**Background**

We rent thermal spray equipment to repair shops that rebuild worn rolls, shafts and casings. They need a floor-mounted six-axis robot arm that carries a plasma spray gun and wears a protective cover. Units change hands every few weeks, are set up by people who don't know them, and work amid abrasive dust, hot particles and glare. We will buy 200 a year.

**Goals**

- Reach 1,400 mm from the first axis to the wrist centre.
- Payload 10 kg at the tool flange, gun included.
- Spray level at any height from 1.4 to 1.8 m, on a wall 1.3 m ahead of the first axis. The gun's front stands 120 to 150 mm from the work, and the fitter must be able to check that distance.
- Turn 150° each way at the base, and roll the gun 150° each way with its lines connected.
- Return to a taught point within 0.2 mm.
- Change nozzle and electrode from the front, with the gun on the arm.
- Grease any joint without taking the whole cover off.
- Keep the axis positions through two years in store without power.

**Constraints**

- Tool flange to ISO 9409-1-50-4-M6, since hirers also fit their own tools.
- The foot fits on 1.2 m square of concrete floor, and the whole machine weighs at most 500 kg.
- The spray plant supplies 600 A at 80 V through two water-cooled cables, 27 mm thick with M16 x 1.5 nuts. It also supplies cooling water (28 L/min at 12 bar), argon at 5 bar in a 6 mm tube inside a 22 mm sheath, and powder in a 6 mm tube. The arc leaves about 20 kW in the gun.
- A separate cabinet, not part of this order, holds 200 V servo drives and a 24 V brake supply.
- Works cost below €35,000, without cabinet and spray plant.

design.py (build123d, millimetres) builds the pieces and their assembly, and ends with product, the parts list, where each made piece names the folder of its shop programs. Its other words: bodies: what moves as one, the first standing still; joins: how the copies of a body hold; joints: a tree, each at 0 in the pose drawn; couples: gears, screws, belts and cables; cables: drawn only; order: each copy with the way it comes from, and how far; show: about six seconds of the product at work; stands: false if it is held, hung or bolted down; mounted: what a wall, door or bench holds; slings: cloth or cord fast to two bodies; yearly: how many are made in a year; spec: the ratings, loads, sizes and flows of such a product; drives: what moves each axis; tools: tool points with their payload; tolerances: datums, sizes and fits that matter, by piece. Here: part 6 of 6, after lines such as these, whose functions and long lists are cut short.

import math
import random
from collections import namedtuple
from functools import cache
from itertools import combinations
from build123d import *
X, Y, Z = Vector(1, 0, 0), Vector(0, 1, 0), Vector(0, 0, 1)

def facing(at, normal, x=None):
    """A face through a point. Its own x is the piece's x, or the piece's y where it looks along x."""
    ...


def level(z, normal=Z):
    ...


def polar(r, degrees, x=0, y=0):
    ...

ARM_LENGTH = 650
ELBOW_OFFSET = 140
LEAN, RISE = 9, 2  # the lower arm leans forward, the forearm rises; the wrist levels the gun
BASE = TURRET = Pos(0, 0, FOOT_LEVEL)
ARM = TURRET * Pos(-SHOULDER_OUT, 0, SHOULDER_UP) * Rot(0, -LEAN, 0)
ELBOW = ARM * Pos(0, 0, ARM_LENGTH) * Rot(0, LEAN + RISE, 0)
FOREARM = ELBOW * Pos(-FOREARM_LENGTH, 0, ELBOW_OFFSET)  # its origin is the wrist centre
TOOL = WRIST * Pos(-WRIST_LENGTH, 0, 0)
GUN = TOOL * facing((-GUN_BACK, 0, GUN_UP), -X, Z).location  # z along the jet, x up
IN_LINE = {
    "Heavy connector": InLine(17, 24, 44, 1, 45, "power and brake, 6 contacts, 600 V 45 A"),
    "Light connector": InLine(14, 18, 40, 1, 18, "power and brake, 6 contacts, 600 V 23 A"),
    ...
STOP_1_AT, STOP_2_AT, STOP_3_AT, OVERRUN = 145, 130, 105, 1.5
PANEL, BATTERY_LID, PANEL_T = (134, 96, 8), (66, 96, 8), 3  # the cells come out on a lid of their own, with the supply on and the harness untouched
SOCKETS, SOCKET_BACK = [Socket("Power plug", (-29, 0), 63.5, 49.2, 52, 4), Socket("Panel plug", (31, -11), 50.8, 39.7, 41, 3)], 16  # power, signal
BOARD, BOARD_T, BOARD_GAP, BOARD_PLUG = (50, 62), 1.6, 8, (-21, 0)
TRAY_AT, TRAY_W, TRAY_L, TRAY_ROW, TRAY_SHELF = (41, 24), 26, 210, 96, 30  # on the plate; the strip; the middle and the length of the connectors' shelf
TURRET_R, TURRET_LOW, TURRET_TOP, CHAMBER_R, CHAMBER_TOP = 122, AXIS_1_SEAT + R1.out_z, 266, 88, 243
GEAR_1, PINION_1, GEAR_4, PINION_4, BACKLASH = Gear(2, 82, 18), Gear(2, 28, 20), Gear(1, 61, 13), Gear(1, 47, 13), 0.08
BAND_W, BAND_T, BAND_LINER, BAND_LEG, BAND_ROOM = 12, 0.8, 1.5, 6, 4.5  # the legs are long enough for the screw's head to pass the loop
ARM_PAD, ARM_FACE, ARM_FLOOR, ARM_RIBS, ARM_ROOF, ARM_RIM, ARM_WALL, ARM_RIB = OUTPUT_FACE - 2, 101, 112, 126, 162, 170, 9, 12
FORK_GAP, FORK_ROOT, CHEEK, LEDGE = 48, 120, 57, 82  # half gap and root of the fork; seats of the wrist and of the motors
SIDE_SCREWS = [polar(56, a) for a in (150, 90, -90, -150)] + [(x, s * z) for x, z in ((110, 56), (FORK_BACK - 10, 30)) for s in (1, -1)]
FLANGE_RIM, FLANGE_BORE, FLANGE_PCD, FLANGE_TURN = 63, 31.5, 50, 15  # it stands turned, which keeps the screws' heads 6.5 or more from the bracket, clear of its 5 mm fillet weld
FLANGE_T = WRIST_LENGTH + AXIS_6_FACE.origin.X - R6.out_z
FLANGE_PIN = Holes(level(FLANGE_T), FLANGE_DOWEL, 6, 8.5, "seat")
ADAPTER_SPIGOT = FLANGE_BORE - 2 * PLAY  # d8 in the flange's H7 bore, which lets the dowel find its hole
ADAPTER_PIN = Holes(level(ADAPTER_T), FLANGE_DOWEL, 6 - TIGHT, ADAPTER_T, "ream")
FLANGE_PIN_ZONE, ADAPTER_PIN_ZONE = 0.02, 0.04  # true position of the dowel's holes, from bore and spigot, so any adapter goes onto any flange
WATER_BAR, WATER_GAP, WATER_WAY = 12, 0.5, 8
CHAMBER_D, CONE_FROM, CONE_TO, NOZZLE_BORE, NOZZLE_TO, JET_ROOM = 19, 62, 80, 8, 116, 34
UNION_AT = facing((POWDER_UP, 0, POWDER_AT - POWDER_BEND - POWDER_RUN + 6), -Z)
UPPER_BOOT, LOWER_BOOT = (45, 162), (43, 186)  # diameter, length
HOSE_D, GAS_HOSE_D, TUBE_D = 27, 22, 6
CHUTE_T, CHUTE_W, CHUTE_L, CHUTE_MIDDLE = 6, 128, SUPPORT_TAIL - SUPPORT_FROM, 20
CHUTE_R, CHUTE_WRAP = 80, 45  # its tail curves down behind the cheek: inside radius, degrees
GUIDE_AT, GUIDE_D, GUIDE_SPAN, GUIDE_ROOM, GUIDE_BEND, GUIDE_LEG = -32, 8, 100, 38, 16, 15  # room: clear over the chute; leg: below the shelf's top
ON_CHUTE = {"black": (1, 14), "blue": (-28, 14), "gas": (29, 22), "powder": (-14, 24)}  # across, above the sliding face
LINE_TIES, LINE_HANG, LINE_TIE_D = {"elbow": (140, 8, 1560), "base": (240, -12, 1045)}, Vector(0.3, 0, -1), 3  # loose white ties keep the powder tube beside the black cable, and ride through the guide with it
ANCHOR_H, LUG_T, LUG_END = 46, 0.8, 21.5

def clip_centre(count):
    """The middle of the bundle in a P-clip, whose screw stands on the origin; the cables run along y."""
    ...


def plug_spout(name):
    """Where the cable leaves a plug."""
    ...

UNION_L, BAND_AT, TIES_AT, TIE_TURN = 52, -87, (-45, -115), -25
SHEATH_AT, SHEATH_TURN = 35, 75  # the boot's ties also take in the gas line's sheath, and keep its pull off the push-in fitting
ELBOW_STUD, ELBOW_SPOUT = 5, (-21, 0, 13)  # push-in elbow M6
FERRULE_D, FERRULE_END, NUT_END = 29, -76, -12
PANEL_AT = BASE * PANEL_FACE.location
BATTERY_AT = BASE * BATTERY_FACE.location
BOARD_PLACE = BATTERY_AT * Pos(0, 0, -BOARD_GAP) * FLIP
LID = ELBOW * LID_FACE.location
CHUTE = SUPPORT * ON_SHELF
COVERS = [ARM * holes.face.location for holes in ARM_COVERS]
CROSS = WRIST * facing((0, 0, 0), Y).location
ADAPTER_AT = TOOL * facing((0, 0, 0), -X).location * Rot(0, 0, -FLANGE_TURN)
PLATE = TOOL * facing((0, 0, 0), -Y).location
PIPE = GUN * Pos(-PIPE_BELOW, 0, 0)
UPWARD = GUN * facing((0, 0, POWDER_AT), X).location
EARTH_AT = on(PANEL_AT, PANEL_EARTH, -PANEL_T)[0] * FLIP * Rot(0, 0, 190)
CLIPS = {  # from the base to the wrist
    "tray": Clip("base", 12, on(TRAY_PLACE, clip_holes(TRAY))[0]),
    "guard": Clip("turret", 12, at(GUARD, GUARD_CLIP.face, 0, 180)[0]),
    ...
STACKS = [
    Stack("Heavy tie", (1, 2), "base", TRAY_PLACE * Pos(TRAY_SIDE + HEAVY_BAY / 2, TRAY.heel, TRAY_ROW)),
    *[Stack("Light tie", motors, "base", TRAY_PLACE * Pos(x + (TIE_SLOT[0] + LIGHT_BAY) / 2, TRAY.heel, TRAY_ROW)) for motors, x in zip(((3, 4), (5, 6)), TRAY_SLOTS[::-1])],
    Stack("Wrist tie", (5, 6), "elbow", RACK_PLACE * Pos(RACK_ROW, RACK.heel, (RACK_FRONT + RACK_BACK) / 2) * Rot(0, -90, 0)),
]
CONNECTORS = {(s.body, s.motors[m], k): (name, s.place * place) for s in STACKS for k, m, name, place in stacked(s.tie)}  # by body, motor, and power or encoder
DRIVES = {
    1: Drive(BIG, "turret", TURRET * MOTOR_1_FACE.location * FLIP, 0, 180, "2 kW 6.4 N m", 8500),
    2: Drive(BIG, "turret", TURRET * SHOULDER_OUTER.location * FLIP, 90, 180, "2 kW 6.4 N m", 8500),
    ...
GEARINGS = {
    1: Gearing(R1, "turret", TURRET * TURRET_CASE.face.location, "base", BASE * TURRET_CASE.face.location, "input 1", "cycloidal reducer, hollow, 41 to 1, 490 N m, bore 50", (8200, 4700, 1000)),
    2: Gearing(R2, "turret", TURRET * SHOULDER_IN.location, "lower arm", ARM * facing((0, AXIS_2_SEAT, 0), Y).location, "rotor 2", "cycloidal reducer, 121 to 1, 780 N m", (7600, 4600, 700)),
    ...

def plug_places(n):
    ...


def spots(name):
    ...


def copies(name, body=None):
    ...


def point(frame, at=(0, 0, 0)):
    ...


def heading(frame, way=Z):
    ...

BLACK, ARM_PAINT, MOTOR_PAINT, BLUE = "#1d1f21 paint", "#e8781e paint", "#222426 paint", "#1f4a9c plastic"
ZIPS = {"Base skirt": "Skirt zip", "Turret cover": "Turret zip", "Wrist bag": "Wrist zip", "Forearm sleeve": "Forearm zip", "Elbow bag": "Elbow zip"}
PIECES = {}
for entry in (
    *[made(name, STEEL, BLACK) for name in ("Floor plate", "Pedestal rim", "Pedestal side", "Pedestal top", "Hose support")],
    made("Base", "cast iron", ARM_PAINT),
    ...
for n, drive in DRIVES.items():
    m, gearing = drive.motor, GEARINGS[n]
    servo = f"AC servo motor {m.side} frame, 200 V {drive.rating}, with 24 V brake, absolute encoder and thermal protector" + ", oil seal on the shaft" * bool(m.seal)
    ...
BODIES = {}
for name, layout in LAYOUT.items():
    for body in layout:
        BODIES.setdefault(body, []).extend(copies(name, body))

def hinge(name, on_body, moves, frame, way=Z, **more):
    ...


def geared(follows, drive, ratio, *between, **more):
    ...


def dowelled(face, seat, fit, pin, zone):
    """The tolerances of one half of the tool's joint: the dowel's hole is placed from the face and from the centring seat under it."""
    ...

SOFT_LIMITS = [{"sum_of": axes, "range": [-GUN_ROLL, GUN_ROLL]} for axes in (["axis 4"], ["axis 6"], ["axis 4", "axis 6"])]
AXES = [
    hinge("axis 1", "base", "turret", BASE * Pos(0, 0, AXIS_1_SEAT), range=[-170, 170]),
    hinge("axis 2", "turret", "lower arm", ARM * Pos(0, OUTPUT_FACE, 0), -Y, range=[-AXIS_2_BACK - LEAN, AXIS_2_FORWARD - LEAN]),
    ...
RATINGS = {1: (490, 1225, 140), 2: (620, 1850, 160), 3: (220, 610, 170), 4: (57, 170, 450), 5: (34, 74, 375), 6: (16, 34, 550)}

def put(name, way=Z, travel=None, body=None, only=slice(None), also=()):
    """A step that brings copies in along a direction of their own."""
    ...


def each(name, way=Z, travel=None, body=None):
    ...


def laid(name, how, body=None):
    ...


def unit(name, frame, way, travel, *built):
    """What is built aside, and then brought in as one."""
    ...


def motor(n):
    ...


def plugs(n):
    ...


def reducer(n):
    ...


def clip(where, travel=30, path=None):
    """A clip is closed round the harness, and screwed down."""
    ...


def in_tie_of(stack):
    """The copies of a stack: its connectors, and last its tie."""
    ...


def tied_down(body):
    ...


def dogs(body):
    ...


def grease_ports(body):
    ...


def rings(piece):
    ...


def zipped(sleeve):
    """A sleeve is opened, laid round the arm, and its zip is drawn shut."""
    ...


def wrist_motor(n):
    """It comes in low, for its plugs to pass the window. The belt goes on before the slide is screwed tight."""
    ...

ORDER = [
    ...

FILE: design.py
    *unit(
        "panel", PANEL_AT, Z, TRAY_L + 10,
        put("Connector plate"), put("Earth bolt"), each("Lug nut")[0], put("Earth lug"), each("Lug nut")[1],
        put("Power socket"), put("Power socket screw"), put("Panel socket"), put("Socket screw"), put("Harness tray"), put("Tray screw"), *tied_down("base"), *clip("tray"),
    ),
    put("Panel screw"), put("Power plug"), put("Panel plug"),
    *unit("battery", BATTERY_AT, Z, 50, put("Battery lid"), put("Standoff", -Z), put("Standoff screw"), put("Battery board"), put("Board screw")), put("Battery lid screw"),
    *unit("motor 1", DRIVES[1].place, -Z, 80, *motor(1), put("Axis 1 pinion", -Z), put("End washer"), put("End screw")),
    put("Motor 1 screw"), *plugs(1), put("Cable guard"), put("Guard screw", body="turret"), *clip("guard"),
    *unit("reducer 2", GEARINGS[2].place, Z, 70, *reducer(2)), put("Reducer 2 case screw"),
    *unit("motor 2", DRIVES[2].place, -Z, 70, *motor(2)), put("Motor 2 screw"), *plugs(2), *grease_ports("turret"),
    *unit("lower arm", ARM, Y, 60, put("Lower arm"), *each("Blanking plug", body="lower arm")),
    put("Reducer 2 washer"), put("Reducer 2 output screw"),
    *unit(
        "elbow", ELBOW, -Y, 60,
        put("Elbow housing"),
        *unit("reducer 3", GEARINGS[3].place, Z, 70, *reducer(3)), put("Reducer 3 case screw"), *dogs("elbow"),
        *unit("motor 3", DRIVES[3].place, -Z, 60, *motor(3)), put("Motor 3 screw"), *plugs(3),
        *unit("reducer 4", GEARINGS[4].place, Z, 70, *reducer(4), put("Axis 4 gear"), put("Reducer 4 input screw")), put("Reducer 4 case screw"),
        *unit("lid", LID, Z, 100, put("Gear lid"), put("Lid dowel"), *unit("lid tube", LID, Z, 110, put("Axis 4 cable tube"), *laid("Lid O-ring", "opened")), put("Tube washer"), put("Lid tube screw"), put("V-ring", -Z, 100)),
        put("Lid screw"), *grease_ports("elbow"),
        *unit("motor 4", DRIVES[4].place, -Z, 50, *motor(4), put("Axis 4 pinion", -Z), put("Pinion washer"), put("Pinion end screw"), put("Pinion set screw")), put("Motor 4 screw"), *plugs(4),
        {"put": copies("Harness plate"), "path": [point(Rot(0, RISE, 0), move) for move in ((8, 0, 0), (0, 0, 60))]}, put("Guard screw", body="elbow"),
    ),
    put("Reducer 3 washer"), put("Reducer 3 output screw"),
    *[step for k, name in enumerate(("Arm cover", "Arm head cover")) for step in unit(name.lower(), COVERS[k], Z, 20, put(name), each("Grommet", travel=10)[k])],
    *clip("hatch", 80), put("Hatch cover"), put("Arm cover screw"), *clip("plate in"),
    put("Forearm hub"), put("Reducer 4 output screw"),
    *unit(
        "forearm", FOREARM, -X, 30,
        put("Forearm"), *each("Blanking plug", body="forearm"),
        *clip("neck", path=[point(Rot(0, RISE, 0), move) for move in ((-100, 0, 0), (0, -100, 0))]), put("Access plug"),
        put("Wrist body", -X, 130), *grease_ports("wrist"),
        *unit("reducer 5", GEARINGS[5].place, -Z, 70, *reducer(5), put("Axis 5 pulley"), put("Reducer 5 input screw")), put("Reducer 5 case screw"), put("Reducer 5 output screw"),
        *unit(
            "trunnion", CROSS, Z, 110,
            put("Trunnion"),
            put("Shaft bearing outer ring", -Z, only=slice(0, 1), also=["Shaft bearing inner ring"]), put("Cross shaft", -Z, 110),
            put("Cross shaft seal", -Z),  # over a fitting sleeve, with its lip toward the gears
            put("Shaft bearing outer ring", only=slice(1, 2), also=["Shaft bearing inner ring"]), put("Circlip"),
            put("Mitre key", travel=10, body="cross shaft"), put("Driving mitre gear", -Z), put("Mitre set screw", body="cross shaft"),
        ),
        put("Trunnion screw"), put("Wrist bearing outer ring", also=["Wrist bearing inner ring"]), put("Bearing cap"), put("Cap screw"),
        put("Shaft key", travel=10), *unit("shaft pulley", CROSS, Z, 40, put("Shaft pulley"), put("Pulley set screw", body="cross shaft")),
        *unit("reducer 6", GEARINGS[6].place, Z, 100, *reducer(6), put("Bevel stub", -Z), put("Mitre key", travel=10, body="input 6"), put("Reducer 6 input screw"), put("Driven mitre gear", -Z), put("Mitre set screw", body="input 6")),
        put("Reducer 6 case screw"), put("Tool flange"), put("Reducer 6 output screw"), put("Axis 6 seal", -Z),
        *wrist_motor(5), *wrist_motor(6),
        *each("Side gasket"), *each("Side cover"), *[put("Side cover screw", only=half) for half in (slice(0, len(SIDE_SCREWS)), slice(len(SIDE_SCREWS), None))],
    ),

    put("Forearm screw"), *tied_down("elbow"), *clip("plate out"),
    *zipped("Base skirt"), *laid("Skirt strap", "tied"), *zipped("Turret cover"), *laid("Turret strap", "tied"),
    *zipped("Wrist bag"), *laid("Nose strap", "tied"), *laid("Fork strap", "tied"), *zipped("Forearm sleeve"), *laid("Neck strap", "tied"), *zipped("Elbow bag"), *laid("Arm strap", "tied"),
    put("Support washer"), put("Hose support"), put("Support screw"), put("Hose chute"), put("Chute screw"), put("Chute lock nut", travel=15),
    *unit("guide", CHUTE, Z, 30, put("Hose guide"), put("Guide thin nut", -Z, 25)), put("Guide nut", travel=15),
    *unit("bracket", ADAPTER_AT, Z, 30, put("Tool adapter"), put("Bracket", -X), put("Flange dowel", -Z), put("Plate dowel", -Z), put("Earth nut"), put("Earth screw")), put("Adapter screw"),
    *unit(
        "gun", PLATE, -Z, 30,
        put("Gun body"), *each("Water plug", travel=12), put("Gas insert"), put("Collar insert"), put("Gas elbow"), put("Gun plate", -Y, 20), put("Gun screw"), put("Plate stud"),
        *unit("anode tee", GUN, Z, 140, put("Water sleeve"), put("Water riser"), put("Water pipe", -X), *rings("Sleeve")), put("Pipe cap"),
        *unit("holder", GUN, -Z, 60, put("Electrode holder"), put("Quill"), *rings("Holder")),
        *unit("electrode", GUN, Z, 110, put("Electrode"), put("Tungsten tip"), *rings("Electrode")), put("Gas ring", travel=90),
        *unit("nozzle", GUN, Z, 80, put("Nozzle"), *rings("Nozzle")),
        put("Collar"), put("Collar washer"), put("Collar screw"), put("Pipe set screw"), put("Teaching rod"), put("Rod set screw", travel=35),
        *unit("injector", UPWARD, Z, 30, put("Powder injector"), put("Powder pipe", X)), put("Powder union"),
        put("Cable end", -Z), put("Upper boot", -Z, 80), put("Lower boot", -Z, 80), *laid("Boot tie", "tied"), *laid("Boot band", "tied"),
    ),
    put("Plate bolt"), put("Plate washer"), put("Plate nut"),
]


# ---------------------------------------------------------------- cables and hoses

FRAMES = {"base": BASE, "turret": TURRET, "lower arm": ARM, "elbow": ELBOW, "forearm": FOREARM, "tool": GUN}
POWER_D, SIGNAL_D = {1: 9, 2: 9, 3: 7, 4: 6, 5: 6, 6: 6}, 5
# Where each motor's cables leave their socket, and lie in the bundle of twelve, of eight and of four: power, signal
IN_SOCKET = {n: ((7.5 * (n - 3.5), 3 + 3 * (-1) ** n), (6 * (n - 3.5), -2)) for n in DRIVES}
BUNDLE_TURN = {12: 30, 4: 0}  # at its first clip
IN_BUNDLE = {
    12: {1: ((-1.8, -7.7), (9.8, 1.7)), 2: ((6.6, -4.5), (4.8, 2.3)), 3: ((1.9, 8.7), (-8.4, -5.4)), 4: ((-7.9, 5.2), (-4, 9.1)), 5: ((-5.9, -0.5), (-2.5, 4.4)), 6: ((0.1, -0.5), (7.5, 6.5))},
    8: {3: ((0.4, 0.6), (6.4, -1.6)), 4: ((-6.1, 0.3), (0.9, 6.6)), 5: ((-3.4, -5.1), (-3.9, 5.3)), 6: ((2.6, -5.5), (5.7, 3.3))},
    4: {5: ((-3.7, 0.3), (0.2, 4.2)), 6: ((0.9, -3.6), (4.1, 1))},
}


def through_clip(where, way):
    body, cables, place = CLIPS[where]
    middle = (FRAMES[body].inverse() * place * Pos(clip_centre(cables))).position
    return [(body, middle + way * s * (BAND_W / 2 + 1), way) for s in (-1, 1)]


# The trunk, as (body, place, heading): round the base and up through axis 1; out to axis 2, along the lower arm and out at axis 3; round a loop and through axis 4.
# Between two clips the cables, which are made for 360 degrees of torsion a metre, lie loose and greased.
# Free lengths and twists, about the middle of each range: axis 1, 0.54 m for 170 degrees (315 a metre); axis 2, 0.68 m for 120 (175); axis 3, 0.63 m for 85 (135); axis 4, 0.67 m for 210 (315).
TRUNK = {
    12: [
        *through_clip("tray", -X), ("base", (-60, 35, 45), (-0.6, -0.75, -0.28)), ("base", (-78, -25, 28), (0.25, -0.96, -0.15)), ("base", (-30, -68, 24), (0.98, -0.15, 0.1)), ("base", (13, -36, 44), (0.1, 0.75, 0.65)),
        ("base", (0, 0, 128), Z), ("turret", (0, 0, TURRET_TOP + 4), Z), *through_clip("guard", Z),
    ],
    8: [
        ("turret", (-5, 62, 386), (0.05, 1, -0.05)), ("turret", (-12, 140, 358), (-0.25, 0.9, -0.3)), ("turret", (-58, 204, 362), (-0.8, 0.5, 0.35)), ("turret", (-138, 218, 422), (-0.75, -0.05, 0.66)),
        ("lower arm", (0, ARM_RIM + 4, 0), -Y), ("lower arm", (0, 140, 38), Z), ("lower arm", (0, 142, STOP_2_AT), Z), *through_clip("hatch", Z),
        ("lower arm", (0, 141, ARM_LENGTH - STOP_3_AT), Z), ("lower arm", (0, 140, ARM_LENGTH - 38), Z), ("lower arm", (0, ARM_RIM + 4, ARM_LENGTH), Y),
        ("elbow", (18, 214, 36), (0.2, 0, 0.98)), ("elbow", (46, 138, 170), (0.15, -0.7, 0.7)), *through_clip("plate in", -Y),
    ],
    4: [
        *through_clip("plate out", -Y), ("elbow", (75, -135, 183), (0.85, -0.52, -0.12)), ("elbow", (135, -150, 170), (0.96, 0.15, -0.25)), ("elbow", (185, -105, 150), (0.4, 0.9, -0.22)), ("elbow", (185, -35, 142), (-0.5, 0.86, -0.05)),
        ("elbow", (120, 0, ELBOW_OFFSET), -X), ("elbow", (42, 0, ELBOW_OFFSET), -X), ("elbow", (-90, 0, ELBOW_OFFSET), -X), ("forearm", (440, 0, 0), -X), *through_clip("neck", -X),
        ("forearm", (303, -28, -15), (-0.5, 0.35, -0.8)), ("forearm", (287, 15, -42), (-0.2, 0.95, -0.15)), ("forearm", (252, 50, -43), -X), ("forearm", (219, 20, -43), (-0.1, -1, 0.1)),
    ],
}
# From the last clip to each motor's plugs: power, signal
BRANCHES = {
    1: ([("turret", (34, 8, 398), (0.95, -0.25, 0.1))], [("turret", (31, -11, 425), (0.45, -0.35, 0.8))]),
    2: ([("turret", (-31, -11, 389), (-0.65, -0.75, 0.1)), ("turret", (-66, -38, 380), (-0.7, -0.65, -0.3)), ("turret", (-84, -79, 368), (-0.15, -1, -0.15))],
        [("turret", (-12, -7, 379), (-0.25, -0.95, -0.15)), ("turret", (-50, -28, 350), (-0.9, -0.15, -0.4)), ("turret", (-84, -85, 342), (-0.15, -1, 0)), ("turret", (-104, -176, 366), (-0.4, -0.85, 0.3))]),
    3: ([("elbow", (92, 24, 146), (0.1, -0.4, -0.9)), ("elbow", (78, -30, 88), (-0.3, -0.9, -0.35))], [("elbow", (92, 35, 145), (0.25, -0.55, -0.8)), ("elbow", (82, -70, 78), (-0.3, -0.9, -0.25))]),
    4: ([("elbow", (76, 35, 190), (0.7, -0.75, -0.05))], [("elbow", (80, 50, 197), (0.8, -0.6, 0))]),
    5: ([("forearm", (219, -29, 0), (0.1, -0.1, 1))], [("forearm", (215, 0, -8), (0.1, 0.4, 0.9))]),
    6: ([("forearm", (216, -19, 4), (-0.2, 0.35, 0.9))], [("forearm", (219, -12, 3), (-0.1, -0.2, 1))]),
}


def waypoint(body, place, way):
    return [body, point(FRAMES[body], place), heading(FRAMES[body], way)]


def bundled(n, k, *counts):
    """The trunk's points, moved to one cable's place in the bundle."""
    body, _, way = TRUNK[counts[0]][0]
    through, side = [], Vector(heading(FRAMES[body], Z.rotate(Axis((0, 0, 0), way), BUNDLE_TURN[counts[0]])))
    for (body, at, way), offset in ((waypoint(*p), IN_BUNDLE[count][n][k]) for count in counts if n in IN_BUNDLE[count] for p in TRUNK[count]):
        ahead = Vector(way)
        if through and (bend := before.cross(ahead)).length > 1e-3:
            side = side.rotate(Axis((0, 0, 0), bend), before.get_angle(ahead))
        through.append([body, [round(v, 2) for v in Vector(at) + side * offset[0] + ahead.cross(side) * offset[1]], way])
        before = ahead
    return through


def socket_back(k, x, y):
    return point(PANEL_AT, (SOCKETS[k].at[0] + x, SOCKETS[k].at[1] + y, PANEL_T - SOCKET_BACK))


def motor_cables(n, k):
    """The lengths between socket, in-line connectors and plug. k is 0 for the power and brake cable, 1 for the encoder's."""
    def ends(body):
        name, place = CONNECTORS[body, n, k]
        return [[body, point(place, Z * s * IN_LINE[name].length / 2), heading(place)] for s in (-1, 1)]

    plug, (tail, head) = plug_places(n)[k], ends("base")
    to_plug = [*[waypoint(*p) for p in BRANCHES[n][k]], [DRIVES[n].body, point(plug, plug_spout(DRIVES[n].motor.plugs[k])), heading(plug, -X)]]
    runs = [[["base", socket_back(k, *IN_SOCKET[n][k]), heading(PANEL_AT, -Z)], tail], [head, *bundled(n, k, 12, 8)]]
    if n in IN_BUNDLE[4]:
        tail, head = ends("elbow")
        runs = [runs[0], runs[1] + [tail], [head, *bundled(n, k, 4)]]
    runs[-1] += to_plug
    return [{"d": SIGNAL_D if k else POWER_D[n], "finish": "dark grey plastic" if k else "orange plastic", "through": through} for through in runs]


def line(d, finish, start, *runs):
    """A hose or cable from a fitting, through runs of places in the room, each run carried by one body."""
    stops = [(start[0], Vector(start[1]))] + [(body, Vector(p)) for body, *group in runs for p in group]
    chords = [(b[1] - a[1]).normalized() for a, b in zip(stops, stops[1:])]
    ways = [(a + b).normalized() for a, b in zip(chords, chords[1:] + chords[-1:])]
    return {"d": d, "finish": finish, "through": [start] + [[body, list(p), [round(v, 3) for v in way]] for (body, p), way in zip(stops[1:], ways)]}


def from_gun(frame, place, way=-Z):
    return ["tool", point(frame, place), heading(frame, way)]


def along_chute(name):
    """A line's places at the chute's front, and under the guide."""
    y, up = ON_CHUTE[name]
    return [point(CHUTE, (x, y, CHUTE_T + up)) for x in (-CHUTE_L, GUIDE_AT)]


def over_tail(name):
    """Its places round the tail, and just beyond."""
    y, up = ON_CHUTE[name]
    return [point(CHUTE * Pos(0, y, -CHUTE_R) * Rot(0, CHUTE_WRAP * k / 3, 0), Z * (CHUTE_R + CHUTE_T + up)) for k in (1, 2, 3, 4)]


def beside(body):
    return Vector(LINE_TIES[body]) - Y * (HOSE_D + TUBE_D) / 2


def line_tie(body):
    """One turn round cable and tube, as a plain cord"""
    middle = facing(Vector(LINE_TIES[body]) - Y * TUBE_D / 2, LINE_HANG, Y).location
    turn = [middle * Rot(0, 0, angle) for angle in range(0, 361, 60)]
    return {"d": LINE_TIE_D, "finish": "white plastic", "through": [[body, point(frame, X * (HOSE_D + TUBE_D) / 2), heading(frame, Y)] for frame in turn]}


GAS_SPOUT, GAS_SHEATH = from_gun(spots("Gas elbow")[0], ELBOW_SPOUT, -X), from_gun(GUN, (*polar(SHEATH_AT, SHEATH_TURN), -30))
PANEL_PLUGS = [["base", point(place, plug_spout(s.plug)), heading(place, X)] for s in SOCKETS for place in spots(s.plug)]
# The gun's lines end in loose loops on the floor, which are the slack for arm and wrist, and run on from there to the spray plant
HOSES = [
    line(HOSE_D, "#2a2a2e rubber", from_gun(GUN, (0, 0, FERRULE_END)), ("tool", point(GUN, (0, 0, -UPPER_BOOT[1] + 40)), point(GUN, (-1, 0, -UPPER_BOOT[1] - 6))),
         ("elbow", (-584, 0, 1680), (-470, 4, 1671), (-370, 9, 1686), *along_chute("black"), *over_tail("black"), LINE_TIES["elbow"]),
         ("base", LINE_TIES["base"], (295, -20, 842), (362, -52, 596), (480, -56, 395), (680, 0, 200), (851, 66, 70), (949, -7, 16), (1022, -122, 14), (1048, -246, 14), (1062, -406, 14),
          (1030, -600, 14), (860, -700, 14), (690, -620, 40), (655, -460, 44), (795, -325, 46), (1040, -300, 42), (1235, -325, 14), (1425, -410, 14))),
    line(HOSE_D, BLUE, from_gun(PIPE, (0, 0, FERRULE_END)), ("tool", point(PIPE, (0, 0, 44 - LOWER_BOOT[1])), point(PIPE, (-1, 0, -LOWER_BOOT[1] - 2))),
         ("elbow", (-583, -28, 1640), (-490, -27, 1644), (-380, -21, 1676), *along_chute("blue"), *over_tail("blue"), (134, -27, 1550)),
         ("base", (212, -38, 1130), (283, -46, 897), (370, -22, 671), (470, -22, 471), (590, -30, 330), (850, 20, 105), (916, -70, 70), (910, -174, 44), (815, -312, 14), (721, -435, 14),
          (620, -650, 14), (740, -870, 14), (990, -870, 14), (1210, -640, 14), (1410, -450, 14))),
    {"d": TUBE_D, "finish": BLUE, "through": [GAS_SPOUT, GAS_SHEATH]},  # the gas tube runs on in a thick sheath
    line(GAS_HOSE_D, BLUE, GAS_SHEATH, ("tool", *[point(GUN, (*polar(SHEATH_AT, SHEATH_TURN), z)) for z in TIES_AT], point(GUN, (2, 36, -UPPER_BOOT[1] - 10))),
         ("elbow", (-600, 29, 1704), (-400, 35, 1694), (-255, 49, 1703), along_chute("gas")[1], (110, 48, 1706), (180, 44, 1638), (215, 36, 1512)),
         ("base", (256, 20, 1105), (319, 20, 872), (410, 20, 633), (520, 20, 454), (659, 36, 303), (985, 122, 66), (1114, 82, 14), (1228, 116, 12), (1231, 188, 12), (1092, 184, 12), (960, 125, 12), (905, 10, 42), (985, -104, 42), (1112, -160, 40))),
    line(TUBE_D, "white plastic", from_gun(GUN * UNION_AT.location, (0, 0, UNION_L - 14), Z), ("tool", point(GUN * UNION_AT.location, (0, 0, UNION_L + 8))),
         ("elbow", (-655, -15, 1719), (-520, -13, 1696), (-380, -6, 1700), *along_chute("powder"), *over_tail("powder"), beside("elbow")),
         ("base", beside("base"), (310, -45, 842), (392, -72, 587), (631, -70, 383), (880, -8, 90), (723, -62, 28), (571, -63, 24),
          (560, -180, 14), (610, -290, 5), (630, -420, 4), (580, -670, 3), (720, -910, 3), (1010, -910, 3), (1420, -490, 3))),
    line(19, "black rubber", PANEL_PLUGS[0], ("base", (256, -8, 195), (352, -6, 85), (470, 22, 34), (576, 20, 26), (644, -24, 10), (721, -83, 10), (944, -130, 10), (1164, -113, 10))),
    line(14, "black rubber", PANEL_PLUGS[1], ("base", (262, 60, 200), (352, 76, 85), (480, 130, 33), (600, 150, 24), (715, 127, 8), (887, 33, 8), (1049, -93, 8))),
]
# The battery lead is long enough for the lid to come out by a hand's breadth, and be turned over
BATTERY_LEAD = {"d": 2.5, "finish": "red plastic", "through": [
    ["base", point(BOARD_PLACE, (*BOARD_PLUG, BOARD_T + 6)), heading(BOARD_PLACE, Z)],
    *[waypoint("base", *p) for p in (((140, -88, 40), (-0.7, 0, -0.7)), ((110, -60, 8), Y), ((140, 40, 12), (0.5, 0.85, 0.2)))],
    ["base", socket_back(1, 0, -14), heading(PANEL_AT, Z)],
]}
EARTH_LEAD = {"d": 3.5, "finish": "#7fb51e plastic", "through": [
    ["base", point(spots("Earth lug")[0], (LUG_END, 0, 2)), heading(EARTH_AT, X)],
    *[waypoint("base", *p) for p in (((177, 13, 92), (-1, -0.15, -0.1)), ((162, 0, 87), (0, -1, -0.3)), ((175, -11, 81), (1, 0.1, -0.15)))],
    ["base", socket_back(0, -13, 18), heading(PANEL_AT, Z)],
]}
# The black drawcords of the sleeves' hems, as far as they lie outside
DRAWCORDS = [{"d": d, "finish": "black fabric", "through": [waypoint(body, *p) for p in run]} for d, body, *run in (
    (9, "elbow", ((-164, -70, 248), (1, -0.6, 0)), ((-134, -94, 240), (1, -0.8, -0.5))),
    (9, "forearm", ((306, -90, 111), (0.6, 0.8, 0.1)), ((334, -58, 117), (0.9, 0.5, 0.15)), ((370, -44, 131), (1, 0.3, 0.2))),
    (8, "forearm", ((158, -62, 113), (1, 0.2, 0)), ((206, -56, 114), (1, 0.2, 0)), ((252, -42, 111), (1, 0.3, 0))),
    (5, "turret", ((-350, 72, 810), (1, -0.3, 0.1)), ((-268, 58, 815), X), ((-190, 72, 816), (1, 0.45, 0.1)), ((-156, 100, 856), (0.4, 0.4, 1))),
)]

# Electrics. The cabinet, which is left out, holds the six 200 V servo drives, the 24 V supply and the two-channel stop circuit:
# a stop takes the drives' torque and lets the brakes close.
# - Motor rail, 200 V three-phase from drives 1 to 6, each behind its breaker: 13 A each to motors 1 and 2 (cable 9 mm, 4 x 1.5), 5 A to motor 3 (7 mm, 4 x 0.75),
#   2.8 A to motor 4 and 1.6 A each to motors 5 and 6 (6 mm, 4 x 0.5); three times that for a second. By the power socket, the in-line connectors and each motor's first plug,
#   whose weakest contacts bear those peaks: 39 A on 45 A, 15 A on 23 A, 8.4 A on 13 A, 4.8 A on 6 A.
# - Brake rail, 24 V 5 A from the cabinet's safety board: six contacts and a common return in the power socket, and a pair in each of these cables to its motor's brake
#   (0.9, 0.9, 0.4, 0.3, 0.3 and 0.3 A: 3.1 A in all, and 3.4 A with the supply a tenth high).
# - Encoder rail, 5 V 0.15 A from each drive, with its serial line and the winding's temperature: the panel socket, a 5 mm cable with its in-line connectors, and each motor's second plug.
# - Back-up rail, 3.6 V 0.12 mA from the battery board's two AA lithium cells (4.8 Ah, four years), each behind a diode, and 220 ohms against a short:
#   by its lead to the panel socket, and on in each encoder cable.
# - Earth: from the power socket by the earth lead to its own bolt in the connector plate, and by the fourth core of each motor cable to that motor's frame.
#   The screw on the bracket takes the booth's bonding lead, which belongs to the installation.
# - Arc, 80 V 600 A from the spray plant, with the booth shut: by the black water-cooled cable to holder, electrode and tip,
#   and back from the nozzle's head by sleeve, riser and pipe to the blue one. Body and plate insulate the two from each other and from the arm.
CABLES = [cable for n in DRIVES for k in (0, 1) for cable in motor_cables(n, k)] + [BATTERY_LEAD, EARTH_LEAD] + DRAWCORDS + HOSES + [line_tie(body) for body in LINE_TIES]

product = {
    "name": "Jacketed six-axis robot with a plasma spray gun",
    "yearly": 200,
    "pieces": PIECES,
    "bodies": BODIES,
    "joins": [
        *[[side, plate, "weld"] for side in copies("Pedestal side") for plate in ("Pedestal rim-1", "Pedestal top-1")],
        *[[f"Pedestal side-{k + 1}", f"Pedestal side-{(k + 1) % 4 + 1}", "weld"] for k in range(4)],
        *[[dowel, "Pedestal top-1", "press"] for dowel in copies("Foot dowel")],
        ["Bracket-1", "Tool adapter-1", "weld"],
        ["Flange dowel-1", "Tool adapter-1", "press"],
        *[[dowel, "Bracket-1", "press"] for dowel in copies("Plate dowel")],
        *[[plug, f"{body.capitalize()}-1", "press"] for body in ("lower arm", "forearm") for plug in copies("Blanking plug", body) + copies("Access plug", body)],
        *[[sleeve, dog, "press"] for sleeve, dog in zip(copies("Buffer"), copies("Stop dog")[1:])],
        *[[dowel, "Gear lid-1", "press"] for dowel in copies("Lid dowel")],
        ["V-ring-1", "Axis 4 cable tube-1", "press"],
        ["Axis 1 liner-1", "Axis 1 cable tube-1", "press"],
        ["Axis 1 seal-1", "Base-1", "press"],
        ["Axis 6 seal-1", "Wrist body-1", "press"],
        ["Cross shaft seal-1", "Trunnion-1", "press"],
        *[[leg, "Skirt hoop-1", "weld"] for leg in copies("Hoop leg")],
        *[[in_tie_of(s)[-1], copy, "tie"] for s in STACKS for copy in (*in_tie_of(s)[:-1], "Harness tray-1" if s.body == "base" else "Harness plate-1")],
        *[[copy, "Gun body-1", "glue"] for copy in copies("Water plug") + copies("Gas insert")],  # epoxy
        # The next five are silver brazed by torch
        ["Water riser-1", "Water sleeve-1", "solder"],
        ["Water riser-1", "Water pipe-1", "solder"],
        ["Quill-1", "Electrode holder-1", "solder"],
        ["Tungsten tip-1", "Electrode-1", "solder"],
        ["Powder pipe-1", "Powder injector-1", "solder"],
        ["Powder union-1", "Powder pipe-1", "crimp"],  # its nut swages a ferrule onto the pipe
        ["Upper boot-1", "Cable end-1", "press"],
        ["Lower boot-1", "Cable end-2", "press"],
        *[[tie, "Upper boot-1", "tie"] for tie in copies("Boot tie") + copies("Boot band")],
        ["Base skirt-1", "Pedestal top-1", "rests"],
        *[[f"{name}-1", f"{sleeve}-1", "sew"] for sleeve, name in ZIPS.items()],
        # The straps are drawn tight and closed by hook and loop, not knotted
        ["Neck strap-1", "Forearm-1", "tie"],
        ["Fork strap-1", "Forearm-1", "tie"],
        ["Neck strap-1", "Forearm sleeve-1", "tie"],
        ["Fork strap-1", "Wrist bag-1", "tie"],
        ["Skirt strap-1", "Skirt hoop-1", "tie"],
        ["Skirt strap-1", "Base skirt-1", "tie"],
        ["Turret strap-1", "Turret-1", "tie"],
        ["Turret strap-1", "Turret cover-1", "sew"],  # along its cuff, on which axis 2 pulls at every move
        ["Nose strap-1", "Wrist body-1", "tie"],  # over the wrist bag's cuff, in the nose's groove
    ],
    "joints": [
        *AXES,
        *[hinge(f"rotor {n}", drive.body, f"rotor {n}", drive.place) for n, drive in DRIVES.items()],
        *[hinge(f"input {n}", GEARINGS[n].body, f"input {n}", GEARINGS[n].place) for n in (1, 4, 5, 6)],
        hinge("cross shaft", "wrist", "cross shaft", CROSS * Pos(0, 0, CHEEK)),
    ],
    # All gears run in closed rooms that are filled with fluid grease by their lubricators. Gear lid, trunnion, axis 5's pulley and the strain wave units are bedded in flange sealant.
    # Turning axis 5 rolls the cross shaft with it, so the controller turns motor 6 by the same angle; the couples leave that out
    "couples": [
        *[geared(g.in_body, f"axis {n}", g.reducer.ratio * (1 if n in (1, 2, 3) else -1), f"Reducer {n} input-1", f"Reducer {n} output-1", unit=True) for n, g in GEARINGS.items()],
        geared("rotor 1", "input 1", -GEAR_1.teeth / PINION_1.teeth, "Axis 1 pinion-1", "Centre gear-1"),
        geared("rotor 4", "input 4", -GEAR_4.teeth / PINION_4.teeth, "Axis 4 pinion-1", "Axis 4 gear-1"),
        {"follows": "rotor 5", "drive": "input 5", "between": ["Pulley-1", "Axis 5 pulley-1"], "belt": "Axis 5 belt-1"},
        geared("cross shaft", "input 6", -1, "Driving mitre gear-1", "Driven mitre gear-1"),
        {"follows": "rotor 6", "drive": "cross shaft", "between": ["Pulley-2", "Shaft pulley-1"], "belt": "Axis 6 belt-1"},
    ],
    "drives": [
        {"joint": f"axis {n}", "by": [f"Motor {n} stator-1", f"Motor {n} rotor-1"], "rated": rated, "peak": peak, "speed": speed, "brake": True, **({"with": "axis 5"} if n == 6 else {})}
        for n, (rated, peak, speed) in RATINGS.items()
    ],
    "tools": [{"on": "Tool flange-1", "at": point(TOOL), "payload_kg": 10}],
    # The wrist bag's zip runs across the end of axis 5, where pitching neither stretches nor gathers the cloth
    "slings": [
        *[[f"{name}-1", body, "lower arm"] for sleeve, body in (("Turret cover", "turret"), ("Elbow bag", "elbow")) for name in (sleeve, ZIPS[sleeve])],
        ["Wrist bag-1", "forearm", "wrist"],
    ],
    "cables": CABLES,
    "order": ORDER,
    "show": [
        {"move": {"axis 1": -30, "axis 2": 12, "axis 3": 8, "axis 4": 20, "axis 5": 12, "axis 6": -20}, "seconds": 1},
        {"move": {"axis 1": 30, "axis 4": -20, "axis 6": 20}, "seconds": 1.2, "steady": True},
        {"move": {"axis 2": 22, "axis 3": 4, "axis 5": 22}, "seconds": 0.5},
        {"move": {"axis 1": -45, "axis 4": 20, "axis 6": -20}, "seconds": 1.3, "steady": True},
        {"move": {"axis 1": 128, "axis 2": -8, "axis 3": -10, "axis 4": 0, "axis 5": -15, "axis 6": 0}, "seconds": 1.8},
        {"move": {"axis 1": 0, "axis 2": 0, "axis 3": 0, "axis 5": 0}, "seconds": 1.4},
    ],
    "stands": False,
    "mounted": copies("Floor plate") + copies("Anchor"),
    "tolerances": {
        "Tool flange": dowelled(level(FLANGE_T), FLANGE_BORE, "H7", FLANGE_PIN, FLANGE_PIN_ZONE),
        "Tool adapter": dowelled(level(0), ADAPTER_SPIGOT, "h8", ADAPTER_PIN, ADAPTER_PIN_ZONE),
    },
    "spec": {
        "grams": 430000,
        "mates": [["Tool flange-1", f"PCD {FLANGE_PCD}"]],
        "soft_limits": SOFT_LIMITS,
        "flows": [
            {"of": "water", "bar": WATER_BAR, "in": point(PIPE, (0, 0, FERRULE_END + 3)), "out": point(GUN, (0, 0, FERRULE_END + 3))},
            {"of": "argon", "bar": 5, "in": point(spots("Gas elbow")[0], Vector(ELBOW_SPOUT) + 3 * X), "out": point(GUN, (0, 0, NOZZLE_TO - 3))},
        ],
    },
}
